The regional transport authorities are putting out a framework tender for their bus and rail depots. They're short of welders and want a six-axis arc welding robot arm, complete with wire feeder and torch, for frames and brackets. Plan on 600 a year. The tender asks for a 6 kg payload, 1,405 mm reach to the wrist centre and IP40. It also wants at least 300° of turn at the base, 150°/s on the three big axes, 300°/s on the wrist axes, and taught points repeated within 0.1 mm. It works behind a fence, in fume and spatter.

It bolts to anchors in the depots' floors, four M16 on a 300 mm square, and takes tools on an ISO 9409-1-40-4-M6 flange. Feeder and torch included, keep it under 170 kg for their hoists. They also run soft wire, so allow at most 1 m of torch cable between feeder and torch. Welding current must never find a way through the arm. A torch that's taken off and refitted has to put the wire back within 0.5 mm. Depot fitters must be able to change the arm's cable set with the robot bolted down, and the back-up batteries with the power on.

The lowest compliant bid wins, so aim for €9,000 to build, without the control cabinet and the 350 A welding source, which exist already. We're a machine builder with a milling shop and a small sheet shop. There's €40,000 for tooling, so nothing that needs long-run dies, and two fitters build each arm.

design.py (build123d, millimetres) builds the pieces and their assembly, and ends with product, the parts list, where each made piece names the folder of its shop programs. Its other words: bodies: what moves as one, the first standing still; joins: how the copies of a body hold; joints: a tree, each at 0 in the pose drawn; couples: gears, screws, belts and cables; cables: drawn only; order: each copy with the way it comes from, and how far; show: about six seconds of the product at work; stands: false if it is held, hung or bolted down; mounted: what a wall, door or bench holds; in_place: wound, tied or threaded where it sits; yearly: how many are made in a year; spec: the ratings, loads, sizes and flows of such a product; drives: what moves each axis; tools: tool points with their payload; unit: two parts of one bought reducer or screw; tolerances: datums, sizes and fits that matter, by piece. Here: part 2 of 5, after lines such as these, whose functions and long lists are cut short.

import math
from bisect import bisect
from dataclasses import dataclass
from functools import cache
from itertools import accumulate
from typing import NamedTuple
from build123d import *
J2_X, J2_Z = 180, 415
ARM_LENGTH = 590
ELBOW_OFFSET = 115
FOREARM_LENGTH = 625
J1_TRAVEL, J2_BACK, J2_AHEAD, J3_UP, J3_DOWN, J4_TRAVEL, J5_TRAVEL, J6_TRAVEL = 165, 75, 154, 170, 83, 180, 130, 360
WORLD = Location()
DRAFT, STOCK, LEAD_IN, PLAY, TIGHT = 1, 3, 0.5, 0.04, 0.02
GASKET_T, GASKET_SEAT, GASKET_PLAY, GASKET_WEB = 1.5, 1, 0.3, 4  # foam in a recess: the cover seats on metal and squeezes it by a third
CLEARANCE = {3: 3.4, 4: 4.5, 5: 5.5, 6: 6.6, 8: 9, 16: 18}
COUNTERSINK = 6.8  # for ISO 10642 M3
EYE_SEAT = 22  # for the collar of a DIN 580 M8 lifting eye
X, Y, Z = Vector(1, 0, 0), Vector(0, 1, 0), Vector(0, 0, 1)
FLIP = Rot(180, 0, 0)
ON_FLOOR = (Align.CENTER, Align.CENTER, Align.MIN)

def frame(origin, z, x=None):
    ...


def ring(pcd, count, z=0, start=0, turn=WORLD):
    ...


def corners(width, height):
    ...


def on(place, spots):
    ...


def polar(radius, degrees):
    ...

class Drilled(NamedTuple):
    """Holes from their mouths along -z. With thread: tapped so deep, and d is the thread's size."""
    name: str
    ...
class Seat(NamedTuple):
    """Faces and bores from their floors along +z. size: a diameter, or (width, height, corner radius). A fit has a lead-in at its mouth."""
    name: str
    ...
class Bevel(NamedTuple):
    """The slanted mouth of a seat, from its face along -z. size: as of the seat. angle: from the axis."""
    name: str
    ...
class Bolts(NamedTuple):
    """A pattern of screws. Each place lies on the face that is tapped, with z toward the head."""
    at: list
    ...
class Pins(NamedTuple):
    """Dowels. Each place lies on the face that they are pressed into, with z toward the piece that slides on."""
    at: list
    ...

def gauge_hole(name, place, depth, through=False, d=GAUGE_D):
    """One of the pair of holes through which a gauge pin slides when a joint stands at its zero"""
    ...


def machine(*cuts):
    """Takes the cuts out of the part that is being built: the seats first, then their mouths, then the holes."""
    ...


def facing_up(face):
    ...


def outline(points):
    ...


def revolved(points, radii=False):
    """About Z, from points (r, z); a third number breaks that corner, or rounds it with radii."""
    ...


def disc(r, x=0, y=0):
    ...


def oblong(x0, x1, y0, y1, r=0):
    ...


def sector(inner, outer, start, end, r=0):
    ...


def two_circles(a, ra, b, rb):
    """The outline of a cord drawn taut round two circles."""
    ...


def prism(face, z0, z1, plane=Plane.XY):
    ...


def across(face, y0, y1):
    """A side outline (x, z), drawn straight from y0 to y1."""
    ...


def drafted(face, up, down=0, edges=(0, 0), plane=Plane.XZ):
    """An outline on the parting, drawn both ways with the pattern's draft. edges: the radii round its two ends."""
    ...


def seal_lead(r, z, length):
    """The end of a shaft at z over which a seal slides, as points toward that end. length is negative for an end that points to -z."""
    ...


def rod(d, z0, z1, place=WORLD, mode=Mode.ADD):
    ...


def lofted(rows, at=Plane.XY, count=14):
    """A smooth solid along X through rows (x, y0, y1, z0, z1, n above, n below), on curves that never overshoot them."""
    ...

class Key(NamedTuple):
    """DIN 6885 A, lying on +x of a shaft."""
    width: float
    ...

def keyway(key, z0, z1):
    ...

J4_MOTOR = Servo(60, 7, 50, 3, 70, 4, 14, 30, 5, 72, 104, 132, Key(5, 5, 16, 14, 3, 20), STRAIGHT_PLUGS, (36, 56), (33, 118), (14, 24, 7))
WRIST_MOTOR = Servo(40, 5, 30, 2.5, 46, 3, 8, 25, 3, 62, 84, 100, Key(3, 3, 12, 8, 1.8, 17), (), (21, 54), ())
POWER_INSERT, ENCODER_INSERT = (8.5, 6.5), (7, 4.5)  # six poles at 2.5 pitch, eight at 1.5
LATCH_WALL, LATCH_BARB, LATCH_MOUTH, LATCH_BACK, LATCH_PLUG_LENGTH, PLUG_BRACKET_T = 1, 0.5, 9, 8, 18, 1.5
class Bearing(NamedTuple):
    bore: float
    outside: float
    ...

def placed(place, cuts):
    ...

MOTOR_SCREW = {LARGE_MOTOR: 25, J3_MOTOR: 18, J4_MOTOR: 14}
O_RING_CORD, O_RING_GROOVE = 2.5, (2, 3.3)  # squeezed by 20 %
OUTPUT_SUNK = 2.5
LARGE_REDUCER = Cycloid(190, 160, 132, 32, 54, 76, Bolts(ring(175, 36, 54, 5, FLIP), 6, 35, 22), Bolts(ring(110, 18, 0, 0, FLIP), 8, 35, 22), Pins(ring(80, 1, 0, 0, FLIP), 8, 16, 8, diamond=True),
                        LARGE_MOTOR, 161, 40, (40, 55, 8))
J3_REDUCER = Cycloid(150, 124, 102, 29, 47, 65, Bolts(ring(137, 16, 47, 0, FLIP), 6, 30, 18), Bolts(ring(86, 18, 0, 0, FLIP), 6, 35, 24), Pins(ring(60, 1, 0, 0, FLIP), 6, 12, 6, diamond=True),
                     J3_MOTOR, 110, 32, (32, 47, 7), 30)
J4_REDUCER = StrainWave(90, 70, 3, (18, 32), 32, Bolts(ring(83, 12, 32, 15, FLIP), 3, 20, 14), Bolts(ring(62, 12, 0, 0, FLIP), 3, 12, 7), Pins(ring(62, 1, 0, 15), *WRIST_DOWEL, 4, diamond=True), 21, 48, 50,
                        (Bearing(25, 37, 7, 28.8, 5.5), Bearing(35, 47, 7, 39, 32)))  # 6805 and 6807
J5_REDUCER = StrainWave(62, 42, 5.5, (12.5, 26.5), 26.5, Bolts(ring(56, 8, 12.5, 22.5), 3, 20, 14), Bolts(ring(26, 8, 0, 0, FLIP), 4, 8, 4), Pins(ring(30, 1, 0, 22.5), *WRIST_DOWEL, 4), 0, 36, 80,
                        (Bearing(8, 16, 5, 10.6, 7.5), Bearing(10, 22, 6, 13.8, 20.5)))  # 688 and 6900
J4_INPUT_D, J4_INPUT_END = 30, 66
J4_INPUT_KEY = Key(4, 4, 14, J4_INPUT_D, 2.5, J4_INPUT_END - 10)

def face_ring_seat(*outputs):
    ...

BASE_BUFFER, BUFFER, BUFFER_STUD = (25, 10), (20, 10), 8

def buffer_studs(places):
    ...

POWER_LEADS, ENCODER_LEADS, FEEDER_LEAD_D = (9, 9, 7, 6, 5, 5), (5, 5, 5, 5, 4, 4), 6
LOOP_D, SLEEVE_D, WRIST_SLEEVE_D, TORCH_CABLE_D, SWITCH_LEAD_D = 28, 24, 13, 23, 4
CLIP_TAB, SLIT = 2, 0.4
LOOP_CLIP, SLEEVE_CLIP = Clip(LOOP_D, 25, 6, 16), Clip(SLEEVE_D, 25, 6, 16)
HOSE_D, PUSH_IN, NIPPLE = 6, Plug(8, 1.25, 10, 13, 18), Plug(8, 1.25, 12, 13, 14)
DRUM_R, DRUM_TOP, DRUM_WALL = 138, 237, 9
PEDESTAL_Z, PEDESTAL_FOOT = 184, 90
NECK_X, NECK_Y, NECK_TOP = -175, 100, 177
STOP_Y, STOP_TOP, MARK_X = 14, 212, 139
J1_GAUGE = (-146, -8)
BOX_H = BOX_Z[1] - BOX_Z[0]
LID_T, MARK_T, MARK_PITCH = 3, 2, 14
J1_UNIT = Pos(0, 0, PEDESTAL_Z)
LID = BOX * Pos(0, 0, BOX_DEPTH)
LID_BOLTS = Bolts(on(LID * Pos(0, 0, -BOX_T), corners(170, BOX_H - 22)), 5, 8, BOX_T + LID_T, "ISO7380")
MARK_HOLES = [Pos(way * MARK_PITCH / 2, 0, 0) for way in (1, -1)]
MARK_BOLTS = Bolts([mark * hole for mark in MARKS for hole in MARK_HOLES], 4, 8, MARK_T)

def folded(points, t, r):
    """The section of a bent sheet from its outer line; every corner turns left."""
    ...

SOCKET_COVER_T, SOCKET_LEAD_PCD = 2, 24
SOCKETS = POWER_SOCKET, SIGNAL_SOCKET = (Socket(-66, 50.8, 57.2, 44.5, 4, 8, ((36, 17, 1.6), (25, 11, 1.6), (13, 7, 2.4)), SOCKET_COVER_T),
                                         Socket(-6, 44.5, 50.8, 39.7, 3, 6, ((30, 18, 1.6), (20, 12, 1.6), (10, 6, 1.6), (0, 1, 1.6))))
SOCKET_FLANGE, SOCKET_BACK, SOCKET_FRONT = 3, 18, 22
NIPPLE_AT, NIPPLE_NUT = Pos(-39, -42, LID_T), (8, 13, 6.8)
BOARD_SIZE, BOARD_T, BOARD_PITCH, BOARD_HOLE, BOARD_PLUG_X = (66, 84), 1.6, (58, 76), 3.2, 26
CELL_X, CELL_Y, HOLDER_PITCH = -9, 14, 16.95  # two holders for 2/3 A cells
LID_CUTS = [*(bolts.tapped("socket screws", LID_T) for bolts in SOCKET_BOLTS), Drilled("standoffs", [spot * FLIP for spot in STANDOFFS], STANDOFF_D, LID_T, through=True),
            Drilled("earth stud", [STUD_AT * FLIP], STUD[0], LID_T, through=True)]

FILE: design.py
def make_box_lid():
    with BuildPart() as part:
        add(prism(oblong(-NECK_Y, NECK_Y, -BOX_H / 2, BOX_H / 2, 2), 0, LID_T))
        machine(LID_BOLTS.seen_from(LID).clearance("screws"), *(Drilled("socket", [Pos(socket.x, 0, LID_T)], socket.d + 0.6, LID_T, through=True) for socket in SOCKETS),
                Drilled("nipple", [NIPPLE_AT], CLEARANCE[NIPPLE.thread], LID_T, through=True), *LID_CUTS)
    return part.part


def make_base_socket(socket):
    with BuildPart() as part:
        with BuildSketch():
            RectangleRounded(socket.side, socket.side, 4)
        extrude(amount=SOCKET_FLANGE)
        rod(socket.d - 3, -SOCKET_BACK, 0)
        rod(socket.d, 0, SOCKET_FRONT)
        rod(socket.d - 6, SOCKET_FRONT - 12, SOCKET_FRONT, mode=Mode.SUBTRACT)
        for pcd, count, d in socket.pins:
            with Locations(*ring(pcd, count, SOCKET_FRONT - 12)):
                Cylinder(d / 2, 8, align=ON_FLOOR)
        machine(socket.bolts().clearance("screws"))
    return part.part


def make_socket_cover():
    """It keeps fingers off the 200 V contacts. Each lead has a hole of its own; the two earth leads share the middle one."""
    t, end, bore = SOCKET_COVER_T, SOCKET_BACK + 6, POWER_SOCKET.d - 2.6
    leads = (*POWER_LEADS, FEEDER_LEAD_D)
    with BuildPart() as part:
        with BuildSketch():
            RectangleRounded(POWER_SOCKET.side, POWER_SOCKET.side, 4)
        extrude(amount=-t)
        rod(bore + 2 * t, -end, 0)
        rod(bore, t - end, 0, mode=Mode.SUBTRACT)
        for d, spot in zip((*leads, 6), (*ring(SOCKET_LEAD_PCD, len(leads)), WORLD)):
            rod(d + 0.4, -end, t - end, spot, Mode.SUBTRACT)
        machine(POWER_SOCKET.bolts().clearance("screws"))
    return part.part


def make_battery_board():
    with BuildPart() as part:
        with BuildSketch():
            Rectangle(*BOARD_SIZE)
            with GridLocations(*BOARD_PITCH, 2, 2):
                Circle(BOARD_HOLE / 2, mode=Mode.SUBTRACT)
            with Locations((CELL_X, 0)), GridLocations(HOLDER_PITCH, 2 * CELL_Y, 2, 2):
                Circle(BOARD_HOLE / 2, mode=Mode.SUBTRACT)
        extrude(amount=BOARD_T)
    return part.part


def make_zero_mark():
    with BuildPart() as part:
        add(prism(outline([(-13, -8, 2), (13, -8, 2), (13, -1.5), (19, 0), (13, 1.5), (13, 8, 2), (-13, 8, 2)]), 0, MARK_T))
        machine(Bolts(MARK_HOLES, MARK_BOLTS.m, 0, MARK_T).clearance("screws"))
    return part.part


# ================================================================ turntable
TABLE_R, TABLE_Z = 158, (239, 255)
SHOULDER_R, J2_OUTPUT_Y = 103, -92
TUB_ROWS = [(250, -85, 85, -85, 85, 2, 2), (285, -80, 82, -83, 83, 2.1, 2.1), (315, -85, 80, -82, 82, 3.2, 3.2), (345, -91, 79, -80, 80, 6.5, 6.5), (432, -91, 79, -80, 80, 7, 7)]
TUB_ROOM = 69.5
NECK_POCKET = [(87, 264, 6), (134, 264, 6), (141, 281, 20), (172, 310, 4), (124, 325, 100), (87, 366, 4)]
STOP_FACE_Y, STOP_T, STOP_FOOT, STRIKER_T = -83, 20, 12, 18
LUG_X, LUG_Z, LUG_OVERRUN = (151, 179), 188, 1  # the J1 lug, and the degrees past the range at which a lug meets a buffer
LUG_EAR, BLISTERS = ((130, 0), 40, (160, 0), 22), [((-12, -75, 320), 42, 12), ((-12, -93, 262), 34, 11)]
CABLE_RING, SLOT_ANGLE, BRACKET_ANGLE = 114, 108, 160
SLOT, SLOT_COVER, SLOT_COVER_T, SLOT_SEAL_T, SLOT_SEAL_HOLE = (38, 70, 18), (44, 104, 20), 3, 2, (-1, 7, 26, 44)  # the slot passes the elbow plugs
BRACKET_T, BRACKET_BEND = 3, 3
HANGER_ANGLE, HANGER_R, HANGER_SIZE, HANGER_CLIP_Z = 66, 122.5, (26, 36, 78), 68  # holds the moving end of the J1 loop under the reducer's flange

J2_UNIT = frame((J2_X, J2_OUTPUT_Y, J2_Z), Y)
J1_MOTOR, J2_MOTOR = J1_UNIT * LARGE_REDUCER.motor_place(), J2_UNIT * LARGE_REDUCER.motor_place()
J2_STOP_AT, J3_STOP_AT = frame((J2_X, STOP_FACE_Y, J2_Z), -Y), frame((0, STOP_FACE_Y, 0), -Y)


@dataclass(eq=False)
class Stop:
    """A curved plate by its radii and angles, with buffers at these radii on both ends. Its dowels take the blow"""
    inner: float
    outer: float
    start: float
    end: float
    buffers: tuple
    screws: tuple
    dowels: Pins

    def bolts(self):
        return Bolts([Pos(*polar((self.inner + self.outer) / 2, angle), 0) for angle in self.screws], 8, 25, STOP_T - 8.5)

    def studs(self):
        return buffer_studs([Rot(0, 0, angle) * frame((r, 0, STOP_T / 2), Y * way) for angle, way in ((self.start, -1), (self.end, 1)) for r in self.buffers])

    def seat_cuts(self, width, length):
        face = Rot(0, 0, (self.start + self.end) / 2) * Pos(self.outer + 4 - width / 2, 0, 0)
        return [Seat("stop plate face", [face], (width, length, 12), STOCK + 1), self.bolts().tapped("stop plate screws"), self.dowels.pressed("stop plate dowels")]

    def striker(self, inner, to_start, to_end):
        """The outlines of the arm's lug: a rib, and at each end a block that lies flat on the buffers and covers them"""
        first, last, outer = self.end + to_end + LUG_OVERRUN, self.start + 360 - to_start - LUG_OVERRUN, self.buffers[-1] + BUFFER[0] / 2 + 1.5
        blocks = [Rot(0, 0, angle) * oblong(inner, outer, *sorted((way * BUFFER[1], way * (BUFFER[1] + STRIKER_T))), 2) for angle, way in ((first, 1), (last, -1))]
        return [*blocks, sector(outer - 23, outer - 5, first + 10, last - 10)]


def lug_flank(x):
    """Half the width of the J1 lug, which is a wedge so as to lie flat on its buffers."""
    short = math.radians(180 - J1_TRAVEL - LUG_OVERRUN)
    return (x * math.sin(short) - STOP_Y - BASE_BUFFER[1]) / math.cos(short)


J2_STOP = Stop(106, 128, -140, -72, (93.5, 114.5), (-114, -83), Pins([Pos(*polar(117, angle), 0) for angle in (-128, -98)], 8, 20, 10))
J3_STOP = Stop(82, 104, 2, 41, (93,), (15, 28), Pins([Pos(*polar(r, 21.5), 0) for r in (88, 98)], 6, 16, 8))
J2_STRIKER, J3_STRIKER = J2_STOP.striker(62, J2_BACK, J2_AHEAD), J3_STOP.striker(81, J3_DOWN, J3_UP)
J2_GAUGE = (-4, 111)
SLOT_AT = Rot(0, 0, SLOT_ANGLE) * Pos(CABLE_RING, 0, TABLE_Z[1])
SLOT_COVER_AT = Pos(0, 0, TABLE_Z[1]) * Rot(-DRAFT, 0, 0) * Rot(0, 0, SLOT_ANGLE) * Pos(CABLE_RING + 1, 0, 0)  # the seal lies on the table as cast
SLOT_BOLTS = Bolts([Pos(0, way * 44, 0) for way in (1, -1)], 5, 10, SLOT_SEAL_T + SLOT_COVER_T, "ISO7380")
BRACKET = Rot(0, 0, BRACKET_ANGLE - 180) * Pos(-111, 0, TABLE_Z[1] + 1)
BRACKET_CLIP, BRACKET_BOLT = Bolts([WORLD], 6, 16, BRACKET_T + CLIP_TAB), Bolts([Pos(-2, -16, 0)], 6, 12, BRACKET_T)
TABLE_PAD_X = (55, -60)
TABLE_PADS = [Pos(TABLE_PAD_X[k], way * 131, 260.5) for k, way in ((0, 1), (0, -1), (1, -1))]
J2_FILLER = Bolts([Pos(188, -12, 532)], 10, 10, 0, "ISO4026")
J1_FILLER = Bolts([frame((0, 82, 290), Y)], 10, 10, 0, "ISO4026")
J1_FACE = PEDESTAL_Z + LARGE_REDUCER.face
HANGER = Rot(0, 0, HANGER_ANGLE) * frame((HANGER_R, 0, J1_FACE), -Z, -X)
HANGER_BOLTS = Bolts([Pos(15, way * 10, 0) * FLIP for way in (1, -1)], 5, 16, 13)  # driven from above the table
HANGER_STUD_AT, HANGER_STUD, HANGER_NUT = frame((0, 0, HANGER_CLIP_Z), X, Z), (6, 16), (6, 10, 7)  # pressed in, flush toward the drum
TURNTABLE_CUTS = [
    Seat("underside", [Pos(0, 0, J1_FACE) * FLIP], 2 * DRUM_R + 14, 2 * STOCK + 1, LARGE_REDUCER.pilot - 2 * STOCK),
    Seat("J1 motor face", [J1_MOTOR * FLIP], (134, 134, 14), STOCK + 1),
    *placed(J1_UNIT, LARGE_REDUCER.housing_cuts("J1", 0)[1:]),
    Seat("J2 motor face", [J2_MOTOR * FLIP], 184, STOCK + 1, 44),
    *placed(J2_UNIT, LARGE_REDUCER.housing_cuts("J2", SHOULDER_R)),
    *placed(J2_STOP_AT, J2_STOP.seat_cuts(54, 152)),
    gauge_hole("J1", frame((*J1_GAUGE, TABLE_Z[0]), -Z), TABLE_Z[1] - TABLE_Z[0], True),
    gauge_hole("J2", frame((J2_X + J2_GAUGE[0], -32, J2_Z + J2_GAUGE[1]), -Y), 10),
    Seat("harness slot", [SLOT_AT * FLIP], SLOT, TABLE_Z[1] - J1_FACE),
    Bevel("slot's edge", [SLOT_AT * Pos(0, 0, J1_FACE - TABLE_Z[1]) * FLIP], SLOT, 2),
    Seat("hanger screw seats", HANGER_BOLTS.placed(HANGER).heads(), 14, 18),
    HANGER_BOLTS.placed(HANGER).clearance("hanger screws"),
    SLOT_BOLTS.placed(SLOT_COVER_AT).tapped("slot cover screws", TABLE_Z[1] - J1_FACE),
    Seat("bracket face", [BRACKET * Pos(-22, -8, 0)], (64, 48, 11), STOCK + 6),
    BRACKET_CLIP._replace(at=BRACKET_CLIP.at + BRACKET_BOLT.at).placed(BRACKET).tapped("bracket screws", TABLE_Z[1] + 1 - J1_FACE),
    Seat("lifting pads", TABLE_PADS, EYE_SEAT, 2 * STOCK),
    Drilled("lifting threads", TABLE_PADS, 8, *[TABLE_PADS[0].position.Z - J1_FACE] * 2, True),
    Seat("J1 grease plug seat", J1_FILLER.at, 15, STOCK),
    Seat("J2 grease plug face", J2_FILLER.at, (52, 56, 11), STOCK + 1),
    Drilled("J1 grease plug", J1_FILLER.at, 10, 14, 14, True),
    Drilled("J2 grease plug", J2_FILLER.at, 10, 42, 13)]


def blister(at, length, r):
    """A dome on the near side, drawn back into the casting."""
    with BuildPart() as part:
        with BuildSketch(Plane.XY):
            Ellipse(length, r)
            split(bisect_by=Plane.XZ)
        revolve(axis=Axis.X)
        for back in (0, 2 * r):
            with BuildSketch(Plane.XZ.offset(back)):
                Ellipse(*(size - 0.1 + back * math.tan(math.radians(1.5 * DRAFT)) for size in (length, r)))
        loft()
    return Pos(*at) * FLIP * part.part


@cache
def turntable_body():
    slab = lambda plan, z0, z1: prism(plan, z0, z1) & drafted(oblong(-200, 200, z0, z1), TABLE_R + 1, TABLE_R + 1)
    with BuildSketch() as rim:
        with BuildLine():
            Polyline((56, 426), (100, 426), (100, 240), (-100, 240), (-100, 350))
            ThreePointArc((-100, 350), (-15, 377), (56, 426))
        make_face()
    tub = lofted(TUB_ROWS, Plane((0, 0, 0), x_dir=Z, z_dir=Y)) & drafted(facing_up(rim.face()), 90, 90)
    pads = [prism(disc(TABLE_R - 3), 245, 270) & drafted(oblong(x - 20, x + 20, 246, 264.5, 3), TABLE_R, far) for x, far in zip(TABLE_PAD_X, (TABLE_R, 0))]
    gusset = Solid.make_loft([Wire.make_polygon([(84, y, 250), (x1, y, 250), (x, y, z)]) for y, x1, x, z in ((-50, 140, 110, 312), (-118, 98, 90, 256))], True)
    (near, far), wide = LUG_X, lug_flank(LUG_X[1]) + 2
    wedge = prism(outline([(x, way * lug_flank(x)) for x, way in ((130, -1), (far + 1, -1), (far + 1, 1), (130, 1))]), LUG_Z, 290)
    lug = drafted(outline([(135, 246), (135, 240), (near, 240, 3), (near, LUG_Z, 3), (far, LUG_Z, 3), (far, 246, 8), (168, 258), (140, 280)]), wide, wide) & wedge
    with BuildPart() as part:
        add([slab(plan, *TABLE_Z) for plan in (disc(TABLE_R), two_circles(*LUG_EAR))])
        add(slab(disc(DRUM_R + 3), J1_FACE - 2 * STOCK, TABLE_Z[0] + 6))
        add(revolved([(0, 248), (99, 248), (98, 266, 7), (76, 274), (0, 274)], True) - SLOT_COVER_AT * prism(oblong(-SLOT_COVER[0] / 2 - 1, 0, -60, 60), -20, 30))
        add(tub)
        add([blister(*sizes) for sizes in BLISTERS])
        add(drafted(disc(SHOULDER_R, J2_X, J2_Z), -J2_OUTPUT_Y - LARGE_REDUCER.face + STOCK, J2_MOTOR.position.Y + STOCK, (3, 9)))
        add(drafted(outline([(50, 247), (141, 247), (148, 274), (200, 322), (150, 422), (50, 422)]), 60, 60, (9, 9)))
        add(drafted(Pos(J2_X, J2_Z) * sector(J2_STOP.inner - 8, J2_STOP.outer, J2_STOP.start, J2_STOP.end, 4), -STOP_FACE_Y + STOCK, 24, (0, 3)))
        add(lug)
        add(drafted(oblong(168, 208, 500, 534, 3), 32, 10, (2, 2)))
        add(drafted(oblong(-156, -90, 245, 260, 3), 1, 80) & prism(disc(TABLE_R - 2), 240, 270))
        add([*pads, gusset])
        add(frame((J2_X, J2_OUTPUT_Y + LARGE_REDUCER.face - STOCK, J2_Z), -Y) * revolved([(0, 0), (SHOULDER_R + 1.5, 0), (SHOULDER_R + 2.5, 50), (0, 50)]), mode=Mode.SUBTRACT)
    return part.part


def gear_room(unit, wide, step):
    """The grease room between a reducer and its motor, as cored"""
    r, hole, wall = unit.pilot / 2 - STOCK, unit.seal[1] / 2 - 2 * STOCK, unit.motor_z - 22
    return revolved([(0, unit.face - 10), (r, unit.face - 10), (r, unit.length + 3), (wide, unit.length + 3 + step), (wide, wall, 8), (hole, wall, 3), (hole, unit.motor_z + 10), (0, unit.motor_z + 10)], True)


@cache
def turntable_rooms():
    return [J1_UNIT * gear_room(LARGE_REDUCER, 71, 12),
            J2_UNIT * gear_room(LARGE_REDUCER, 93, 10),
            prism(oblong(-120, TUB_ROOM, -TUB_ROOM, TUB_ROOM, 16), J1_MOTOR.position.Z + STOCK, 450),
            across(outline(NECK_POCKET), -50, 85)]


def make_turntable():
    with BuildPart() as part:
        add(turntable_body())
        add(turntable_rooms(), mode=Mode.SUBTRACT)
        machine(*TURNTABLE_CUTS)
    return part.part


def stop_cuts(stop):
    return [stop.bolts().clearance("screws", 8.5), Seat("screw seats", stop.bolts().heads(), 14, 8.5), stop.studs().tapped("buffers"), stop.dowels.sliding("dowels")]


def make_stop_plate(stop):
    """Where a buffer lies inside the plate's curve, each end has a foot for it"""
    foot = stop.buffers[0] - BUFFER[0] / 2
    with BuildPart() as part:
        with BuildSketch() as plan:
            add(sector(min(foot, stop.inner), stop.outer, stop.start, stop.end))
            if foot < stop.inner:
                add(sector(foot - 1, stop.inner, stop.start + STOP_FOOT, stop.end - STOP_FOOT), mode=Mode.SUBTRACT)
            fillet(plan.vertices(), 2)
        extrude(amount=STOP_T, dir=Z)
        machine(*stop_cuts(stop))
    return part.part


def make_j2_stop():
    return make_stop_plate(J2_STOP)


def make_j3_stop():
    return make_stop_plate(J3_STOP)


def make_slot_cover():
    with BuildPart() as part:
        with BuildSketch():
            RectangleRounded(*SLOT_COVER)
            RectangleRounded(SLOT[0] - 1, SLOT[1] + 2, SLOT[2], mode=Mode.SUBTRACT)
            with Locations(*SLOT_BOLTS.at):
                Circle(CLEARANCE[SLOT_BOLTS.m] / 2, mode=Mode.SUBTRACT)
        extrude(amount=SLOT_COVER_T)
    return part.part


def make_slot_seal():
    """It hugs the sleeve, which crosses it aslant, and opens at a slit to go round it."""
    x, y, width, length = SLOT_SEAL_HOLE
    with BuildPart() as part:
        with BuildSketch():
            RectangleRounded(*SLOT_COVER)
            with Locations((x, y)):
                SlotOverall(length, width, 90, mode=Mode.SUBTRACT)
                Rectangle(SLOT_COVER[0], SLIT, align=(Align.MAX, Align.CENTER), mode=Mode.SUBTRACT)
            with Locations(*SLOT_BOLTS.at):
                Circle(CLEARANCE[SLOT_BOLTS.m] / 2, mode=Mode.SUBTRACT)
        extrude(amount=SLOT_SEAL_T)
    return part.part


BRACKET_X, BRACKET_H, BRACKET_Y = (-46, 7), 36, (-26, 10)


def make_harness_bracket():
    with BuildPart() as part:
        add(across(folded([(BRACKET_X[0], BRACKET_H), (BRACKET_X[0], 0), (BRACKET_X[1], 0)], BRACKET_T, BRACKET_BEND), *BRACKET_Y))
        machine(BRACKET_BOLT._replace(at=BRACKET_CLIP.at + BRACKET_BOLT.at).clearance("screws"))
    return part.part


HANGER_CUTS = [HANGER_BOLTS.tapped("table screws", BRACKET_T), Drilled("clip stud", [HANGER_STUD_AT * FLIP], HANGER_STUD[0], BRACKET_T, through=True)]


def make_loop_hanger():
    length, width, height = HANGER_SIZE
    with BuildPart() as part:
        add(across(folded([(0, height), (0, 0), (length, 0)], BRACKET_T, BRACKET_BEND), -width / 2, width / 2))
        machine(*HANGER_CUTS)
    return part.part


# ================================================================ lower arm
ARM_END_R, ARM_FRONT_R, ARM_BACK_R = (88, 69), 530, 2500
ARM_Y, ARM_EDGE, ARM_WALL = (-175, -105), 9, 7
ARM_PARTING = Plane.XZ.offset(-sum(ARM_Y) / 2)
J3_OUTPUT_Y = -108
WINDOWS = [((0, 0), 70, (-29, 110), 48), ((0, ARM_LENGTH), 56, (-27, 500), 38)]
WINDOW_RIM, WINDOW_RIM_TAPER = 14, (170, 198)  # round the lower window the wall is thickened inward, against the side load and twist from J1
ARM_PADS, PAD_SIZE, PAD_PITCH, PAD_H = [(-41, 221), (-42, 422)], (72, 30), 40, 6
PLATE_T, PLATE_SIZE, PLATE_WAIST, PLATE_PITCH = 3, (68, 34), (26, 24), 50  # the gauge pins of J2 and J3 pass beside these plates
J3_RECESS, J3_GAUGE = (66, 2.5), polar(91, -95)

ARM_J2, ARM_J3 = frame((0, J2_OUTPUT_Y, 0), Y), frame((0, J3_OUTPUT_Y, ARM_LENGTH), Y)
J2_OUTPUT, J3_OUTPUT = LARGE_REDUCER.carrier.placed(ARM_J2), J3_REDUCER.carrier.placed(ARM_J3)
SCREW_FACES = [place * Pos(0, 0, -bolts.grip) * FLIP for place, bolts in ((ARM_J2, J2_OUTPUT), (ARM_J3, J3_OUTPUT))]
ARM_PLUGS = Bolts([SCREW_FACES[0], SCREW_FACES[1] * Pos(0, 0, -J3_RECESS[1])], 6, 10, 0)
PAD_FACES = [frame((x, ARM_Y[0] - PAD_H, z), -Y) for x, z in ARM_PADS]
CABLE_PLATES = [frame((-26, -128, 90), -Y), frame((-24, -140, 520), -Y)]
STRIKER_Y = STOP_FACE_Y
PLATE_HOLES = [Pos(20, 0, 0), Pos(20 - PLATE_PITCH + 2, 0, 0)]
CLIP_BOLTS = Bolts([plate * PLATE_HOLES[0] for plate in CABLE_PLATES], 6, 16, PLATE_T + CLIP_TAB)
PLATE_BOLTS = Bolts([plate * PLATE_HOLES[1] for plate in CABLE_PLATES], 6, 12, PLATE_T)
ARM_CUTS = [
    Seat("J2 boss", [ARM_J2 * Pos(0, 0, OUTPUT_SUNK)], LARGE_REDUCER.pilot + 6, 2 * STOCK + 2),
    Seat("J2 output pilot", [ARM_J2], LARGE_REDUCER.output, OUTPUT_SUNK, fit=True),
    Seat("J3 boss", [ARM_J3 * Pos(0, 0, OUTPUT_SUNK)], J3_REDUCER.pilot + 4, STOCK + 1),
    Seat("J3 output pilot", [ARM_J3], J3_REDUCER.output, OUTPUT_SUNK, fit=True),
    face_ring_seat(ARM_J2, ARM_J3),
    LARGE_REDUCER.dowel.placed(ARM_J2).sliding("J2 dowel"),
    J3_REDUCER.dowel.placed(ARM_J3).sliding("J3 dowel"),
    gauge_hole("J2", frame((J2_GAUGE[0], STRIKER_Y, J2_GAUGE[1]), Y), STRIKER_Y - ARM_Y[1] + ARM_WALL, True),
    gauge_hole("J3", frame((J3_GAUGE[0], STRIKER_Y, ARM_LENGTH + J3_GAUGE[1]), Y), STRIKER_Y - ARM_Y[1] + ARM_WALL, True),
    Seat("J2 screw face", SCREW_FACES[:1], 128, STOCK + 1),
    Seat("J3 screw face", SCREW_FACES[1:], 102, STOCK + 1),
    Seat("J3 recess", ARM_PLUGS.at[1:], *J3_RECESS),
    J2_OUTPUT.clearance("J2 output screws"),
    J3_OUTPUT.clearance("J3 output screws"),
    Drilled("J2 grease plug", ARM_PLUGS.at[:1], 6, J2_OUTPUT.grip, J2_OUTPUT.grip, True),
    Drilled("J3 grease plug", ARM_PLUGS.at[1:], 6, *[J3_OUTPUT.grip - J3_RECESS[1]] * 2, True),
    Seat("pads", PAD_FACES, (PAD_SIZE[0] + 6, PAD_SIZE[1] + 6, 12), STOCK + 1),
    Drilled("pad threads", [pad * Pos(way * PAD_PITCH / 2, 0, 0) for pad in PAD_FACES for way in (1, -1)], 8, PAD_H + ARM_WALL, PAD_H + ARM_WALL, True),
    Seat("cable plate bosses", CLIP_BOLTS.at + PLATE_BOLTS.at, 20, STOCK + 1),
    CLIP_BOLTS.tapped("clip screws"),
    PLATE_BOLTS.tapped("cable plate screws")]


def arm_outline(inset=0):
    """Two round ends, joined by a hollow arc in front and a flat, full one behind."""
    ends, radii, sides = [Vector(0, 0), Vector(0, ARM_LENGTH)], [r - inset for r in ARM_END_R], []
    for radius, way in ((ARM_FRONT_R + inset, 1), (ARM_BACK_R - inset, -1)):
        a, b = (radius + way * r for r in radii)
        along = (a * a - b * b + ARM_LENGTH ** 2) / (2 * ARM_LENGTH)
        centre = Vector(math.sqrt(a * a - along * along), along)
        sides.append([centre + (p - centre).normalized() * radius for p in (ends[0], Vector(0, ARM_LENGTH / 2), ends[1])])
    front, back = sides
    with BuildSketch() as sketch:
        with BuildLine():
            ThreePointArc(*front)
            ThreePointArc(front[2], (0, ARM_LENGTH + radii[1]), back[2])
            ThreePointArc(*back[::-1])
            ThreePointArc(back[0], (0, -radii[0]), front[0])
        make_face()
    return facing_up(sketch.face())


@cache
def arm_body():
    half, middle = (ARM_Y[1] - ARM_Y[0]) / 2, sum(ARM_Y) / 2
    with BuildPart() as part:
        add(drafted(arm_outline(), half, half, (ARM_EDGE, ARM_EDGE), ARM_PARTING))
        for r, z, y in ((74, 0, J2_OUTPUT_Y), (59, ARM_LENGTH, J3_OUTPUT_Y)):
            add(drafted(disc(r, 0, z), 0, y + OUTPUT_SUNK + STOCK - middle, plane=ARM_PARTING))
        for lug, z in ((J2_STRIKER, 0), (J3_STRIKER, ARM_LENGTH)):
            add([drafted(Pos(0, z) * face, 0, STRIKER_Y - middle, plane=ARM_PARTING) for face in lug])
        for x, z in ARM_PADS:
            add(drafted(oblong(x - PAD_SIZE[0] / 2, x + PAD_SIZE[0] / 2, z - PAD_SIZE[1] / 2, z + PAD_SIZE[1] / 2, 14), PAD_H + STOCK, plane=Plane.XZ.offset(-ARM_Y[0] - 1)))
    return part.part


@cache
def arm_room():
    with BuildPart() as part:
        add(across(arm_outline(ARM_WALL + 1), ARM_Y[0] + ARM_WALL, ARM_Y[1] - ARM_WALL))
        with BuildSketch(Plane.YZ), Locations((ARM_Y[0], 0)):
            Polygon((0, -ARM_END_R[0]), (WINDOW_RIM, -ARM_END_R[0]), (WINDOW_RIM, WINDOW_RIM_TAPER[0]), (ARM_WALL, WINDOW_RIM_TAPER[1]), (0, WINDOW_RIM_TAPER[1]), align=None)
        extrude(amount=2 * ARM_END_R[0], both=True, mode=Mode.SUBTRACT)
        fillet(part.edges().filter_by(GeomType.LINE, reverse=True), 5)
        add([across(two_circles(*window), ARM_Y[0] - 5, ARM_Y[0] + 20) for window in WINDOWS])
        for place, bolts, r in ((ARM_J2, J2_OUTPUT, 90), (ARM_J3, J3_OUTPUT, 56)):
            rod(2 * r if r < 80 else 136, -bolts.grip - 2, 0, place, Mode.SUBTRACT)
        for spot in CLIP_BOLTS.at + PLATE_BOLTS.at:
            add(spot * revolved([(0, 2), (8, 2), (10, -36), (0, -36)]), mode=Mode.SUBTRACT)
    return part.part


def make_lower_arm():
    with BuildPart() as part:
        add(arm_body())
        add(arm_room(), mode=Mode.SUBTRACT)
        machine(*ARM_CUTS)
    return part.part


def make_cable_plate():
    with BuildPart() as part:
        add(prism(oblong(-PLATE_SIZE[0] / 2 - 2, PLATE_SIZE[0] / 2 - 2, -PLATE_SIZE[1] / 2, PLATE_SIZE[1] / 2, 2), 0, PLATE_T))
        with BuildSketch():
            with Locations((PLATE_HOLES[0].position.X - SLEEVE_CLIP.reach, 0)), GridLocations(0, PLATE_WAIST[1] + PLATE_SIZE[1] / 2, 1, 2):
                RectangleRounded(PLATE_WAIST[0], PLATE_SIZE[1] / 2, 3)
        extrude(amount=PLATE_T, mode=Mode.SUBTRACT)
        machine(Bolts(PLATE_HOLES, 6, 0, PLATE_T).clearance("screws"))
    return part.part


# ================================================================ elbow
BARREL_R, CHEEK_Y, HOOD_TOP, ELBOW_WALL = 80, 58, 171, 7
NOSE_R, NOSE_X = 56, 225
GEAR_HOUSING_ROWS = [(75, 59, 169, -83, 55, 2.3, 4.5), (116, 58.5, 169.5, -82, 55.5, 2.2, 4), (152, 57.5, 171.5, -66, 57, 2, 2.4), (186, 56, 174, -59, 59, 2, 2)]
FEEDER_BLOCK, FEEDER_Z, ELBOW_PAD_Y, ELBOW_PAD_PITCH = (88, 146), 187, -62, 30
MODULE, PINION_TEETH, WHEEL_TEETH, BACKLASH = 1, 34, 54, 0.08

J4_CENTRES = MODULE * (PINION_TEETH + WHEEL_TEETH) / 2
J4_OUTPUT_X, J4_MOTOR_X, J4_BEARING_X = 164, 80, 202
J4_BEARING, J4_SEAL = Bearing(75, 95, 10, 82), (50, 100, 10)  # bearing 6815, pressed on the shaft and free to slide in the elbow
J4_SEAL_X = NOSE_X - LEAD_IN - J4_SEAL[2]
J4_MOTOR_RING = J4_MOTOR.pilot - 2 * O_RING_CORD  # squeezed under the motor's spigot
J4_GAUGE_R = 64
LINER_D, LINER_BORE, LINER_COLLAR, LINER_LENGTH, LINER_LAND = 19, 16, (45, 0.5, 3.5), 92, 22  # the land is hardened and ground for the seal
LINER_BUSH = (14, LINER_BORE, 10)  # keeps the sleeve off the liner's mouth
LINER_SEAL = (LINER_D, 30, 7)  # keeps the grease in the gear room
FEEDER_PLATE_T, INSULATOR = 6, (26, 12, 10, 8)
GEAR_ROOM_X, GEAR_ROOM_R, PINION_ROOM_R = 94, 32, 21

J3_UNIT = frame((0, J3_OUTPUT_Y, 0), Y)
J3_MOTOR_AT = J3_UNIT * J3_REDUCER.motor_place()
ON_J4 = Pos(0, 0, ELBOW_OFFSET)
J4_UNIT = frame((J4_OUTPUT_X, 0, 0), -X)
J4_MOTOR_AT = frame((J4_MOTOR_X, J4_CENTRES, 0), X)
J4_MOTOR_BOLTS = J4_MOTOR.bolts(MOTOR_SCREW[J4_MOTOR]).placed(J4_MOTOR_AT)
LINER_SEAL_AT = frame((J4_MOTOR_X + LEAD_IN + LINER_SEAL[2], 0, 0), -X)
J4_CASE = J4_REDUCER.case.placed(J4_UNIT)
J4_SEAT_X = J4_OUTPUT_X - J4_REDUCER.length
J3_FILLER = Bolts([frame((2 - BARREL_R, -28, 0), -X)], 8, 8, 0, "ISO4026")
J4_FILLERS = Bolts([frame((102, 79.5, 0), Y), frame((122, 76.5, 0), Y)], 8, 8, 0, "ISO4026")  # grease goes in at the pinion and out behind the reducer
J4_MOTOR_SEAT = J4_MOTOR.spigot + O_RING_GROOVE[0]
FEEDER_PLATE = Pos(sum(FEEDER_BLOCK) / 2, 0, FEEDER_Z)
FEEDER_PLATE_BOLTS = Bolts(on(FEEDER_PLATE, corners(36, 72)), 8, 20, FEEDER_PLATE_T)
ELBOW_PAD = frame((sum(FEEDER_BLOCK) / 2, ELBOW_PAD_Y, 170), -Y)
ELBOW_PLATE = frame((174, -61, 70), -Y)
ELBOW_CLIP = Bolts([ELBOW_PLATE * PLATE_HOLES[0] * Rot(0, 0, 60)], 6, 16, PLATE_T + CLIP_TAB)
ELBOW_PLATE_BOLT = Bolts([ELBOW_PLATE * PLATE_HOLES[1]], 6, 12, PLATE_T)
ELBOW_CUTS = [
    Seat("J3 motor face", [J3_MOTOR_AT * FLIP], 118, STOCK + 1, 34),
    *placed(J3_UNIT, J3_REDUCER.housing_cuts("J3", BARREL_R)),
    *placed(J3_STOP_AT, J3_STOP.seat_cuts(38, 80)),
    *placed(ON_J4, [Seat("nose face", [frame((NOSE_X, 0, 0), X)], 2 * NOSE_R + 6, 2 * STOCK, J4_REDUCER.od - 8),
                    Seat("J4 seal bore", [frame((J4_SEAL_X, 0, 0), X)], J4_SEAL[1], NOSE_X - J4_SEAL_X, J4_REDUCER.od - 8, True),
                    Seat("J4 bearing bore", [frame((J4_BEARING_X - 0.5, 0, 0), X)], J4_BEARING.outside + TIGHT, J4_SEAL_X - J4_BEARING_X + 0.5, J4_REDUCER.od - 8, True),  # G7
                    Seat("J4 relief", [J4_UNIT * Pos(0, 0, J4_REDUCER.flange[0]) * FLIP], J4_REDUCER.od + 2, J4_BEARING_X - 0.5 - J4_OUTPUT_X + J4_REDUCER.flange[0], J4_REDUCER.od - 8),
                    Seat("J4 reducer bore", [frame((J4_SEAT_X, 0, 0), X)], J4_REDUCER.od, J4_REDUCER.length - J4_REDUCER.flange[0], 60, True),
                    gauge_hole("J4", frame((NOSE_X - 1, 0, -J4_GAUGE_R), X), 10),
                    J4_CASE.tapped("J4 case screws"),
                    Seat("J4 motor face", [J4_MOTOR_AT * FLIP], (66, 66, 11), 3 * STOCK),
                    Seat("J4 motor pilot", [J4_MOTOR_AT * Pos(0, 0, J4_MOTOR_SEAT) * FLIP], J4_MOTOR.pilot, J4_MOTOR_SEAT, 2 * PINION_ROOM_R - 2, True),
                    Seat("liner seal face", [frame((J4_MOTOR_X, 0, 0), -X)], LINER_SEAL[1] + 6, 3 * STOCK),
                    Seat("liner seal bore", [LINER_SEAL_AT], LINER_SEAL[1], LINER_SEAL[2] + LEAD_IN, fit=True),
                    J4_MOTOR_BOLTS.tapped("J4 motor screws"),
                    Drilled("liner hole", [frame((GEAR_ROOM_X, 0, 0), X)], LINER_D + 1, GEAR_ROOM_X - J4_MOTOR_X + 2 * STOCK, through=True, reamed=True),
                    Seat("J4 grease plug seats", J4_FILLERS.at, 15, 2 * STOCK),
                    Drilled("J4 grease inlet", J4_FILLERS.at[:1], J4_FILLERS.m, 17, 11),
                    Drilled("J4 grease outlet", J4_FILLERS.at[1:], J4_FILLERS.m, 47, 11)]),
    gauge_hole("J3", frame((J3_GAUGE[0], -CHEEK_Y, J3_GAUGE[1]), -Y), 10),
    Seat("grease plug seat", J3_FILLER.at, 15, STOCK),
    Drilled("J3 grease plug", J3_FILLER.at, J3_FILLER.m, 12, 12, True),
    Seat("feeder face", [FEEDER_PLATE], (72, 132, 12), 2 * STOCK + 1),
    FEEDER_PLATE_BOLTS.tapped("feeder plate screws"),
    Seat("cable plate bosses", ELBOW_CLIP.at + ELBOW_PLATE_BOLT.at, 22, STOCK + 1),
    ELBOW_CLIP.tapped("clip screw"),
    ELBOW_PLATE_BOLT.tapped("cable plate screw"),
    Seat("pad", [ELBOW_PAD], (64, 28, 12), STOCK + 1),
    Drilled("pad threads", [ELBOW_PAD * Pos(way * ELBOW_PAD_PITCH / 2, 0, 0) for way in (1, -1)], 6, 13, 10)]


def hood(inset=0, far=5):
    """The near cheek, which curves over toward the J4 motor."""
    y, top = inset - CHEEK_Y, HOOD_TOP - inset
    return prism(outline([(far, -70), (far, top - far / 50), (0, top), (y, top - 1.5, 54 - inset), (y, -70)]), -110, 200, Plane.YZ)


@cache
def elbow_body():
    cheek = outline([(-52, 56), (50, 167, 40), (92, 180), (181, 180), (100, 18), (40, -30)])
    gusset = outline([(40, -58), (88, -32), (128, 20, 90), (214, 44, 6), (214, 100), (60, 100)])
    crease = outline([(171, 169, 3), (178, 166, 3), (106, 19, 3), (99, 22, 3)])
    with BuildPart() as part:
        add(drafted(disc(BARREL_R), -J3_OUTPUT_Y - J3_REDUCER.face + STOCK, J3_MOTOR_AT.position.Y + STOCK, (2, 2)))
        add(hood(far=4) & drafted(cheek, 70, 10))
        add(lofted(GEAR_HOUSING_ROWS, Plane.XZ, 10))
        add(ON_J4 * frame((0, 0, 0), X) * revolved([(0, 170), (NOSE_R, 170), (NOSE_R, NOSE_X + STOCK - 1), (0, NOSE_X + STOCK + 3)]))
        add(drafted(gusset, 34, 3, (5, 0)))
        add(hood(-2.5, 3.5) & drafted(crease, 70, 3.5))
        add(drafted(oblong(*FEEDER_BLOCK, 148, FEEDER_Z + STOCK, 6), -ELBOW_PAD_Y - 4, 52, (3, 3)))
        add(drafted(oblong(FEEDER_BLOCK[0] + 3, FEEDER_BLOCK[1] - 3, 161, 180, 6), 2 - ELBOW_PAD_Y))
        add([drafted(disc(9, spot.position.X, spot.position.Z), 2 - spot.position.Y) for spot in ELBOW_CLIP.at + ELBOW_PLATE_BOLT.at])
        add(drafted(two_circles(J3_GAUGE, 8, (J3_GAUGE[0], 10 - BARREL_R), 12), CHEEK_Y, 2))
        add(drafted(oblong(206, NOSE_X - 1, ELBOW_OFFSET - J4_GAUGE_R - 7, ELBOW_OFFSET - NOSE_R + 4, 2), 7, 7))
        add(drafted(sector(J3_STOP.inner - 12, J3_STOP.outer, J3_STOP.start, J3_STOP.end, 4), -STOP_FACE_Y + STOCK, 2, (0, 1)))
        add(frame((0, J3_OUTPUT_Y + J3_REDUCER.face - STOCK, 0), -Y) * revolved([(0, 0), (BARREL_R + 1.5, 0), (BARREL_R + 2, 30), (0, 30)]), mode=Mode.SUBTRACT)
    return part.part


@cache
def elbow_rooms():
    """The grease rooms of J3 and J4, the motor's niche and the back of the gusset"""
    along = ON_J4 * frame((0, 0, 0), X)
    bore = J4_REDUCER.od / 2 - STOCK
    niche = hood(ELBOW_WALL, 20) & across(oblong(-100, J4_MOTOR_X - 5, 20, 200), -60, 20)
    return [J3_UNIT * gear_room(J3_REDUCER, 70, 6),
            along * revolved([(0, GEAR_ROOM_X), (GEAR_ROOM_R, GEAR_ROOM_X, 4), (GEAR_ROOM_R, J4_SEAT_X + STOCK), (bore, J4_SEAT_X + STOCK, 2), (bore, NOSE_X + 10), (0, NOSE_X + 10)], True),
            Pos(0, J4_CENTRES, 0) * along * revolved([(0, 70), (PINION_ROOM_R, 70), (PINION_ROOM_R, 114, 3), (0, 114)], True),
            niche - across(disc(BARREL_R + 0.5), -70, 30),
            across(outline([(90, -8, 4), (123, 30, 60), (190, 48, 2), (80, 50, 4)]), -26, 20)]


def make_elbow():
    with BuildPart() as part:
        add(elbow_body())
        add(elbow_rooms(), mode=Mode.SUBTRACT)
        machine(*ELBOW_CUTS)
    return part.part


def spur_outline(teeth):
    """Involute teeth of 20 degrees, one of them on +x."""
    pitch, pressure = MODULE * teeth / 2, math.radians(20)
    base, root, tip = pitch * math.cos(pressure), pitch - 1.25 * MODULE, pitch + MODULE
    involute = lambda r: math.tan(math.acos(min(base / r, 1))) - math.acos(min(base / r, 1))
    half = lambda r: math.degrees((math.pi * MODULE / 2 - BACKLASH) / (2 * pitch) + involute(pitch) - involute(r))
    edges, step = [], 360 / teeth
    for k in range(teeth):
        flank = lambda way, turn=k * step: [polar(r, turn + way * half(r)) for r in (root, pitch, tip)]
        rising, falling = flank(-1), flank(1)
        edges += [Edge.make_three_point_arc(*rising), Edge.make_line(rising[2], falling[2]), Edge.make_three_point_arc(*falling[::-1]), Edge.make_line(falling[0], flank(-1, (k + 1) * step)[0])]
    return facing_up(Face(Wire(edges)))


@dataclass(eq=False)
class Wheel:
    """z = 0 at the end of the hub, which a set screw holds on its keyed shaft."""
    teeth: int
    hub: float
    hub_length: float
    length: float
    key: Key
    screw: tuple

    def set_screw(self):
        m, length = self.screw
        return Bolts([frame((0, self.key.shaft / 2 + length, self.hub_length / 2), Y)], m, length, 0, "ISO4026")

    def cuts(self):
        wall = (self.hub - self.key.shaft) / 2 + 1
        return [Drilled("set screw", [frame((0, self.hub / 2, self.hub_length / 2), Y)], self.screw[0], wall, wall, True)]

    def bore(self):
        r = self.key.shaft / 2
        return [(r, self.length, LEAD_IN), (r, 0, LEAD_IN)]


PINION, WHEEL = Wheel(PINION_TEETH, 28, 8, 20, J4_MOTOR.key, (4, 6)), Wheel(WHEEL_TEETH, 46, 9, 19, J4_INPUT_KEY, (4, 8))
PINION_AT, WHEEL_AT = J4_MOTOR_AT * Pos(0, 0, J4_MOTOR.reach - PINION.length), J4_UNIT * Pos(0, 0, J4_INPUT_END - 20)
MESH = Rot(0, 0, 180 / PINION_TEETH)


def make_gear(gear):
    with BuildPart() as part:
        add(prism(spur_outline(gear.teeth), gear.hub_length, gear.length))
        add(revolved([(0, 0), (gear.hub / 2, 0, LEAD_IN), (gear.hub / 2, gear.hub_length), (0, gear.hub_length)]))
        add(revolved([(gear.teeth, 0), (gear.teeth, gear.length), *gear.bore()]), mode=Mode.INTERSECT)
        keyway(gear.key, 0, gear.length)
        machine(*gear.cuts())
    return part.part


def make_j4_pinion():
    return make_gear(PINION)


def make_j4_wheel():
    return make_gear(WHEEL)


# z = 0 on the reducer's output face
J4_SHAFT_AT = J4_UNIT * FLIP
SHAFT_SEAT = J4_BEARING_X - J4_OUTPUT_X
SHAFT_FACE, SHAFT_SPIGOT, SHAFT_PILOT, SHAFT_WAIST, SHAFT_BORE = SHAFT_SEAT + J4_BEARING.width, J4_SEAL[0], 5, 44, 24
SHAFT_END, SHAFT_DISC = NOSE_X + 1 + SHAFT_PILOT - J4_OUTPUT_X, SHAFT_SEAT - 3
SHAFT_LAND, SHAFT_LEAD = (SHAFT_FACE + 1.5, SHAFT_FACE + 7), 2  # where the seal's lip runs: hardened and ground
LINER_RING, LINER_RING_SEAT = SHAFT_BORE, (SHAFT_BORE / 2 + 3.2, LINER_COLLAR[2] + O_RING_GROOVE[0])  # the liner's screws squeeze an O-ring under its collar
SHAFT_FLANGE = [(38, -2, LEAD_IN), (38, J4_REDUCER.carrier.grip)]
SHAFT_FRONT = [(40, SHAFT_DISC), (40, SHAFT_SEAT), (J4_BEARING.bore / 2 + 0.005, SHAFT_SEAT), (J4_BEARING.bore / 2 + 0.005, SHAFT_FACE, LEAD_IN), (SHAFT_SPIGOT / 2, SHAFT_FACE), *seal_lead(SHAFT_SPIGOT / 2, SHAFT_END, SHAFT_LEAD)]
SHAFT_OUTSIDE = [*SHAFT_FLANGE, (SHAFT_WAIST / 2, J4_REDUCER.carrier.grip), (SHAFT_WAIST / 2, SHAFT_DISC), *SHAFT_FRONT]
SHAFT_INSIDE = [(SHAFT_BORE / 2, SHAFT_END, 1), (SHAFT_BORE / 2, LINER_RING_SEAT[1]), LINER_RING_SEAT, (LINER_RING_SEAT[0], LINER_COLLAR[2]), (LINER_COLLAR[0] / 2 + PLAY / 2, LINER_COLLAR[2]),
                (LINER_COLLAR[0] / 2 + PLAY / 2, 0, 0.3), (J4_REDUCER.output / 2, 0), (J4_REDUCER.output / 2, -2, LEAD_IN)]
FOREARM_BOLTS, SHAFT_DOWEL = Bolts(ring(38, 6, SHAFT_END, 30), 5, 20, 10), Pins(ring(38, 1, SHAFT_END), 4, 10, 5)
LINER_BOLTS = Bolts(ring(36, 3, -LINER_COLLAR[2]), 3, 8, LINER_COLLAR[2] - LINER_COLLAR[1], "ISO10642")  # in the reducer's frame
SHAFT_BOLTS = J4_REDUCER.carrier.placed(FLIP)
# The output screws go in through the bearing's seat, so the shaft comes out with its bearing on.
J4_SHAFT_CUTS = [SHAFT_BOLTS.clearance("output screws"), Drilled("screw passages", on(Pos(0, 0, SHAFT_FACE), SHAFT_BOLTS.at), 6.5, SHAFT_FACE - SHAFT_DISC, through=True),
                 J4_REDUCER.dowel.placed(FLIP).pressed("output dowel"), FOREARM_BOLTS.tapped("forearm screws"), SHAFT_DOWEL.pressed("forearm dowel"), LINER_BOLTS.placed(FLIP).tapped("liner screws")]


def make_j4_shaft():
    with BuildPart() as part:
        add(revolved(SHAFT_OUTSIDE + SHAFT_INSIDE))
        machine(*J4_SHAFT_CUTS)
    return part.part


LINER_NOSE, LINER_LEAD = (SHAFT_BORE / 2 - 0.2, -LINER_COLLAR[2] - 5), 1.5
LINER_FRONT = [(*LINER_NOSE, LEAD_IN), (LINER_NOSE[0], -LINER_COLLAR[2]), (LINER_COLLAR[0] / 2, -LINER_COLLAR[2])]
LINER_OUTSIDE = [(LINER_COLLAR[0] / 2, -LINER_COLLAR[1]), (LINER_D / 2, -LINER_COLLAR[1]), *seal_lead(LINER_D / 2, LINER_LENGTH, LINER_LEAD)]
LINER_INSIDE = [(LINER_BORE / 2, LINER_LENGTH, 0.3), (LINER_BORE / 2, LINER_NOSE[1], 2)]


def make_cable_liner():
    with BuildPart() as part:
        add(revolved(LINER_FRONT + LINER_OUTSIDE + LINER_INSIDE))
        with Locations(*LINER_BOLTS.heads()):
            CounterSinkHole(CLEARANCE[3] / 2, COUNTERSINK / 2, LINER_BOLTS.grip, 90)
    return part.part


# ================================================================ forearm, about z, which runs along J4
ALONG_J4 = frame((0, 0, 0), X)
CONE = [(55.5, 232), (50.5, 247), (44.5, 280), (39.5, 321), (35.5, 361), (34, 398)]
CONE_WALL = 6
CONE_X, COLLAR_X, COLLAR_R, SPIGOT_D, SPIGOT_H, CONE_BORE = NOSE_X + 1, (404, 412), 44, 60, 4, 52
ROOT_X = J4_OUTPUT_X + SHAFT_END
ROOT_INSIDE = [(SHAFT_SPIGOT / 2 + PLAY / 2, CONE_X, LEAD_IN), (SHAFT_SPIGOT / 2 + PLAY / 2, ROOT_X), (SHAFT_BORE / 2, ROOT_X), (SHAFT_BORE / 2, ROOT_X + 15)]
TIP_OUTSIDE = [(SPIGOT_D / 2 - PLAY / 2, COLLAR_X[1] + SPIGOT_H, LEAD_IN), (SPIGOT_D / 2 - PLAY / 2, COLLAR_X[1]), (COLLAR_R + 1, COLLAR_X[1])]
TIP_INSIDE = [(CONE_BORE / 2, COLLAR_X[1] + SPIGOT_H, LEAD_IN), (CONE_BORE / 2, CONE[-1][1])]  # the grommet's seat
# The wrist's screws lean outward, so that a straight driver with a 10 mm bit holder clears the whole cone. The collar's back is turned square to them, flat to 0.03 under a head.
WRIST_LEAN = 9
WRIST_BOLTS = Bolts(ring(77, 6, COLLAR_X[1], 0, FLIP * Rot(0, WRIST_LEAN, 0)), 4, 18, 8.5)
COLLAR_BACK = [(r, head.Z + (r - head.X) * math.tan(math.radians(WRIST_LEAN))) for head in [WRIST_BOLTS.heads()[0].position] for r in (COLLAR_R + 1, CONE[-1][0] + 0.2)]
COLLAR_DOWEL = Pins(ring(77, 1, COLLAR_X[1], 30, FLIP), 4, 10, 5)
ZERO_LUG_X = (CONE_X + 3, CONE_X + 11)
ROOT_BOLTS = FOREARM_BOLTS.placed(Pos(0, 0, J4_OUTPUT_X))
FOREARM_CUTS = [Seat("screw face", [Pos(0, 0, ROOT_X + ROOT_BOLTS.grip)], 50, 2 * STOCK), ROOT_BOLTS.clearance("shaft screws"),
                WRIST_BOLTS.clearance("wrist screws", 0.5)._replace(depth=WRIST_BOLTS.grip + 1),
                SHAFT_DOWEL.placed(Pos(0, 0, J4_OUTPUT_X)).sliding("shaft dowel"), COLLAR_DOWEL.sliding("wrist dowel"),
                gauge_hole("J4", frame((0, -J4_GAUGE_R, ZERO_LUG_X[0]), -Z), ZERO_LUG_X[1] - ZERO_LUG_X[0], True)]


def cone_solid(before, inset, after):
    points = [(r - inset, x) for r, x in CONE[bool(inset):]]
    with BuildPart() as part:
        with BuildSketch(Plane.XZ):
            with BuildLine():
                Spline(*points)
                Polyline(points[-1], *after, *before, points[0])
            make_face()
        revolve(axis=Axis.Z)
    return part.part


@cache
def forearm_body():
    spigot, root = SPIGOT_D / 2 + 2, [(0, CONE_X - 6), (CONE[0][0], CONE_X - 1.5)]
    tip = [(CONE[-1][0], COLLAR_X[0] - 4), (COLLAR_R, COLLAR_X[0] - 2.5), (COLLAR_R, COLLAR_X[1] + 1.5), (spigot + 0.5, COLLAR_X[1] + 3), (spigot, COLLAR_X[1] + SPIGOT_H + 2), (0, COLLAR_X[1] + SPIGOT_H + 6)]
    with BuildPart() as part:
        add(cone_solid(root, 0, tip))
        add(drafted(oblong(-J4_GAUGE_R - 7, -45, *ZERO_LUG_X, 2), 6, 6, plane=Plane((0, 0, 0), x_dir=Y, z_dir=X)))
    return part.part


@cache
def forearm_room():
    floor, tip = ROOT_X + ROOT_BOLTS.grip + 2, CONE_BORE / 2 - STOCK
    return cone_solid([(0, CONE_X - 10), (9, CONE_X - 10), (9, floor), (40, floor), (43, floor + 1.5)], CONE_WALL, [(tip, COLLAR_X[0]), (tip, COLLAR_X[1] + 20), (0, COLLAR_X[1] + 20)])


def make_forearm():
    rear, front, r = CONE_X - 10, COLLAR_X[1] + 20, CONE[0][0] + 1
    with BuildPart() as part:
        add(forearm_body())
        add(forearm_room(), mode=Mode.SUBTRACT)
        add(revolved([(0, rear), (r, rear), (r, CONE_X), *ROOT_INSIDE, (0, ROOT_INSIDE[-1][1])]), mode=Mode.SUBTRACT)
        add(revolved([(0, front), (0, TIP_INSIDE[-1][1]), *TIP_INSIDE[::-1], *TIP_OUTSIDE, (COLLAR_R + 1, front)]), mode=Mode.SUBTRACT)
        add(revolved([*COLLAR_BACK, (COLLAR_BACK[1][0], CONE[-1][1]), (COLLAR_R + 1, CONE[-1][1])]), mode=Mode.SUBTRACT)
        machine(*FOREARM_CUTS)
    return part.part


GROMMET_T, GROMMET_SQUEEZE = 8, 1
GROMMET_AT = Pos(0, 0, COLLAR_X[0] + 2)


def make_sleeve_grommet():
    """It grips the wrist's sleeve in the tip of the cone, so that the twist of J4 doesn't reach the plugs."""
    with BuildPart() as part:
        with BuildSketch():
            Circle((CONE_BORE + GROMMET_SQUEEZE) / 2)
            Circle((WRIST_SLEEVE_D - GROMMET_SQUEEZE) / 2, mode=Mode.SUBTRACT)
            Rectangle(CONE_BORE, SLIT, align=(Align.MAX, Align.CENTER), mode=Mode.SUBTRACT)
        extrude(amount=GROMMET_T)
    return part.part


# ================================================================ wrist
WRIST_R, WRIST_Y, WRIST_REAR, GAP_Y = 43, 74, 482, 35
WRIST_NECK_ROWS = [(440, -43.5, 43.5, -43.5, 43.5, 2, 2), (456, -48, 48, -42, 42, 2.3, 2.3), (480, -62, 62, -41, 41, 3.6, 3.6), (500, -66, 66, -40, 40, 4.5, 4.5)]
WRIST_BOSS, COVER_R, COVER_T = (474, 49), 35, 3
BELT_PITCH, BELT_LENGTH, BELT_WIDTH, PULLEY_TEETH = 5, 360, 9, 20  # HTD 5M
BELT_CENTRES = (BELT_LENGTH - BELT_PITCH * PULLEY_TEETH) / 2
PULLEY_R = BELT_PITCH * PULLEY_TEETH / (2 * math.pi) - 0.57
GROOVE_D, GROOVE_DEPTH, PULLEY_FLANGE, RIM_SEAT = 3.2, 2.2, (36, 1), (18, 4)
J5_OUTPUT_Y, J5_MOTOR_Y, STUB_Y, HAND_Y = -28.5, -48, 46, 32
J5_BEARING = Bearing(25, 37, 7, 28.8)  # 6805-2RS, pressed on the stub and free to slide in the hand
V_RING = (27, 35, 6)  # V-28A as fitted on the stub: seat, outside, width; its lip wipes the bearing's outer ring and keeps dust and spatter off it
J5_GAUGE = (47, 14)
MOTOR_PLATE, MOTOR_PLATE_T, MOTOR_PLATE_PITCH, BELT_TRAVEL = (70, 42), 4, (58, 18), 3  # the screws lie between the belt's spans
POCKET_X, POCKET_Z, POCKET_R, POCKET_END, GASKET_LAND = 452, 24, 18, 32, 3

J5_UNIT, HAND_J5 = frame((FOREARM_LENGTH, J5_OUTPUT_Y, 0), -Y), frame((0, J5_OUTPUT_Y, 0), -Y)
J5_MOTOR_AT = frame((FOREARM_LENGTH - BELT_CENTRES, J5_MOTOR_Y, 0), -Y, -X)
J5_CASE = J5_REDUCER.case.placed(J5_UNIT)
J5_MOTOR_BOLTS = WRIST_MOTOR.bolts(8)
MOTOR_PLATE_BOLTS = Bolts(corners(*MOTOR_PLATE_PITCH), 3, 10, MOTOR_PLATE_T)
STUB_AT = frame((FOREARM_LENGTH, STUB_Y, 0), Y)
STUB_PILOT, STUB_FLANGE = 40, (58, 4)
STUB_BOLTS = Bolts(ring(49, 4, 0, 45), 4, 10, STUB_FLANGE[1])
COVERS = [frame((0, way * WRIST_Y, 0), Y * way) for way in (-1, 1)]
COVER_HOLES = [Pos(x, way * 30, 0) for x in (490, 545, 600) for way in (1, -1)]
COVER_BOLTS = Bolts([cover * hole for cover in COVERS for hole in COVER_HOLES], 3, 10, COVER_T, "ISO10642")
POCKET_FLOOR = J5_MOTOR_Y - STOCK
PLUG_BRACKET_AT = frame((528, STUB_Y, 0), Y)  # in the cable pocket, where a finger reaches the plugs
PLUG_BRACKET, PLUG_HEIGHT = (20, 45, 21), 13
PLUG_BRACKET_BOLTS = Bolts([Pos(14, way * 14, 0) for way in (1, -1)], 3, 6, PLUG_BRACKET_T)
GASKETS = [cover * Pos(0, 0, -GASKET_SEAT) for cover in COVERS]
LATCHES = [(insert, frame((0, y, PLUG_HEIGHT), -X, Z)) for insert, y in ((POWER_INSERT, -16), (POWER_INSERT, 16), (ENCODER_INSERT, -5.5), (ENCODER_INSERT, 5.5))]  # J5 and J6 in turn
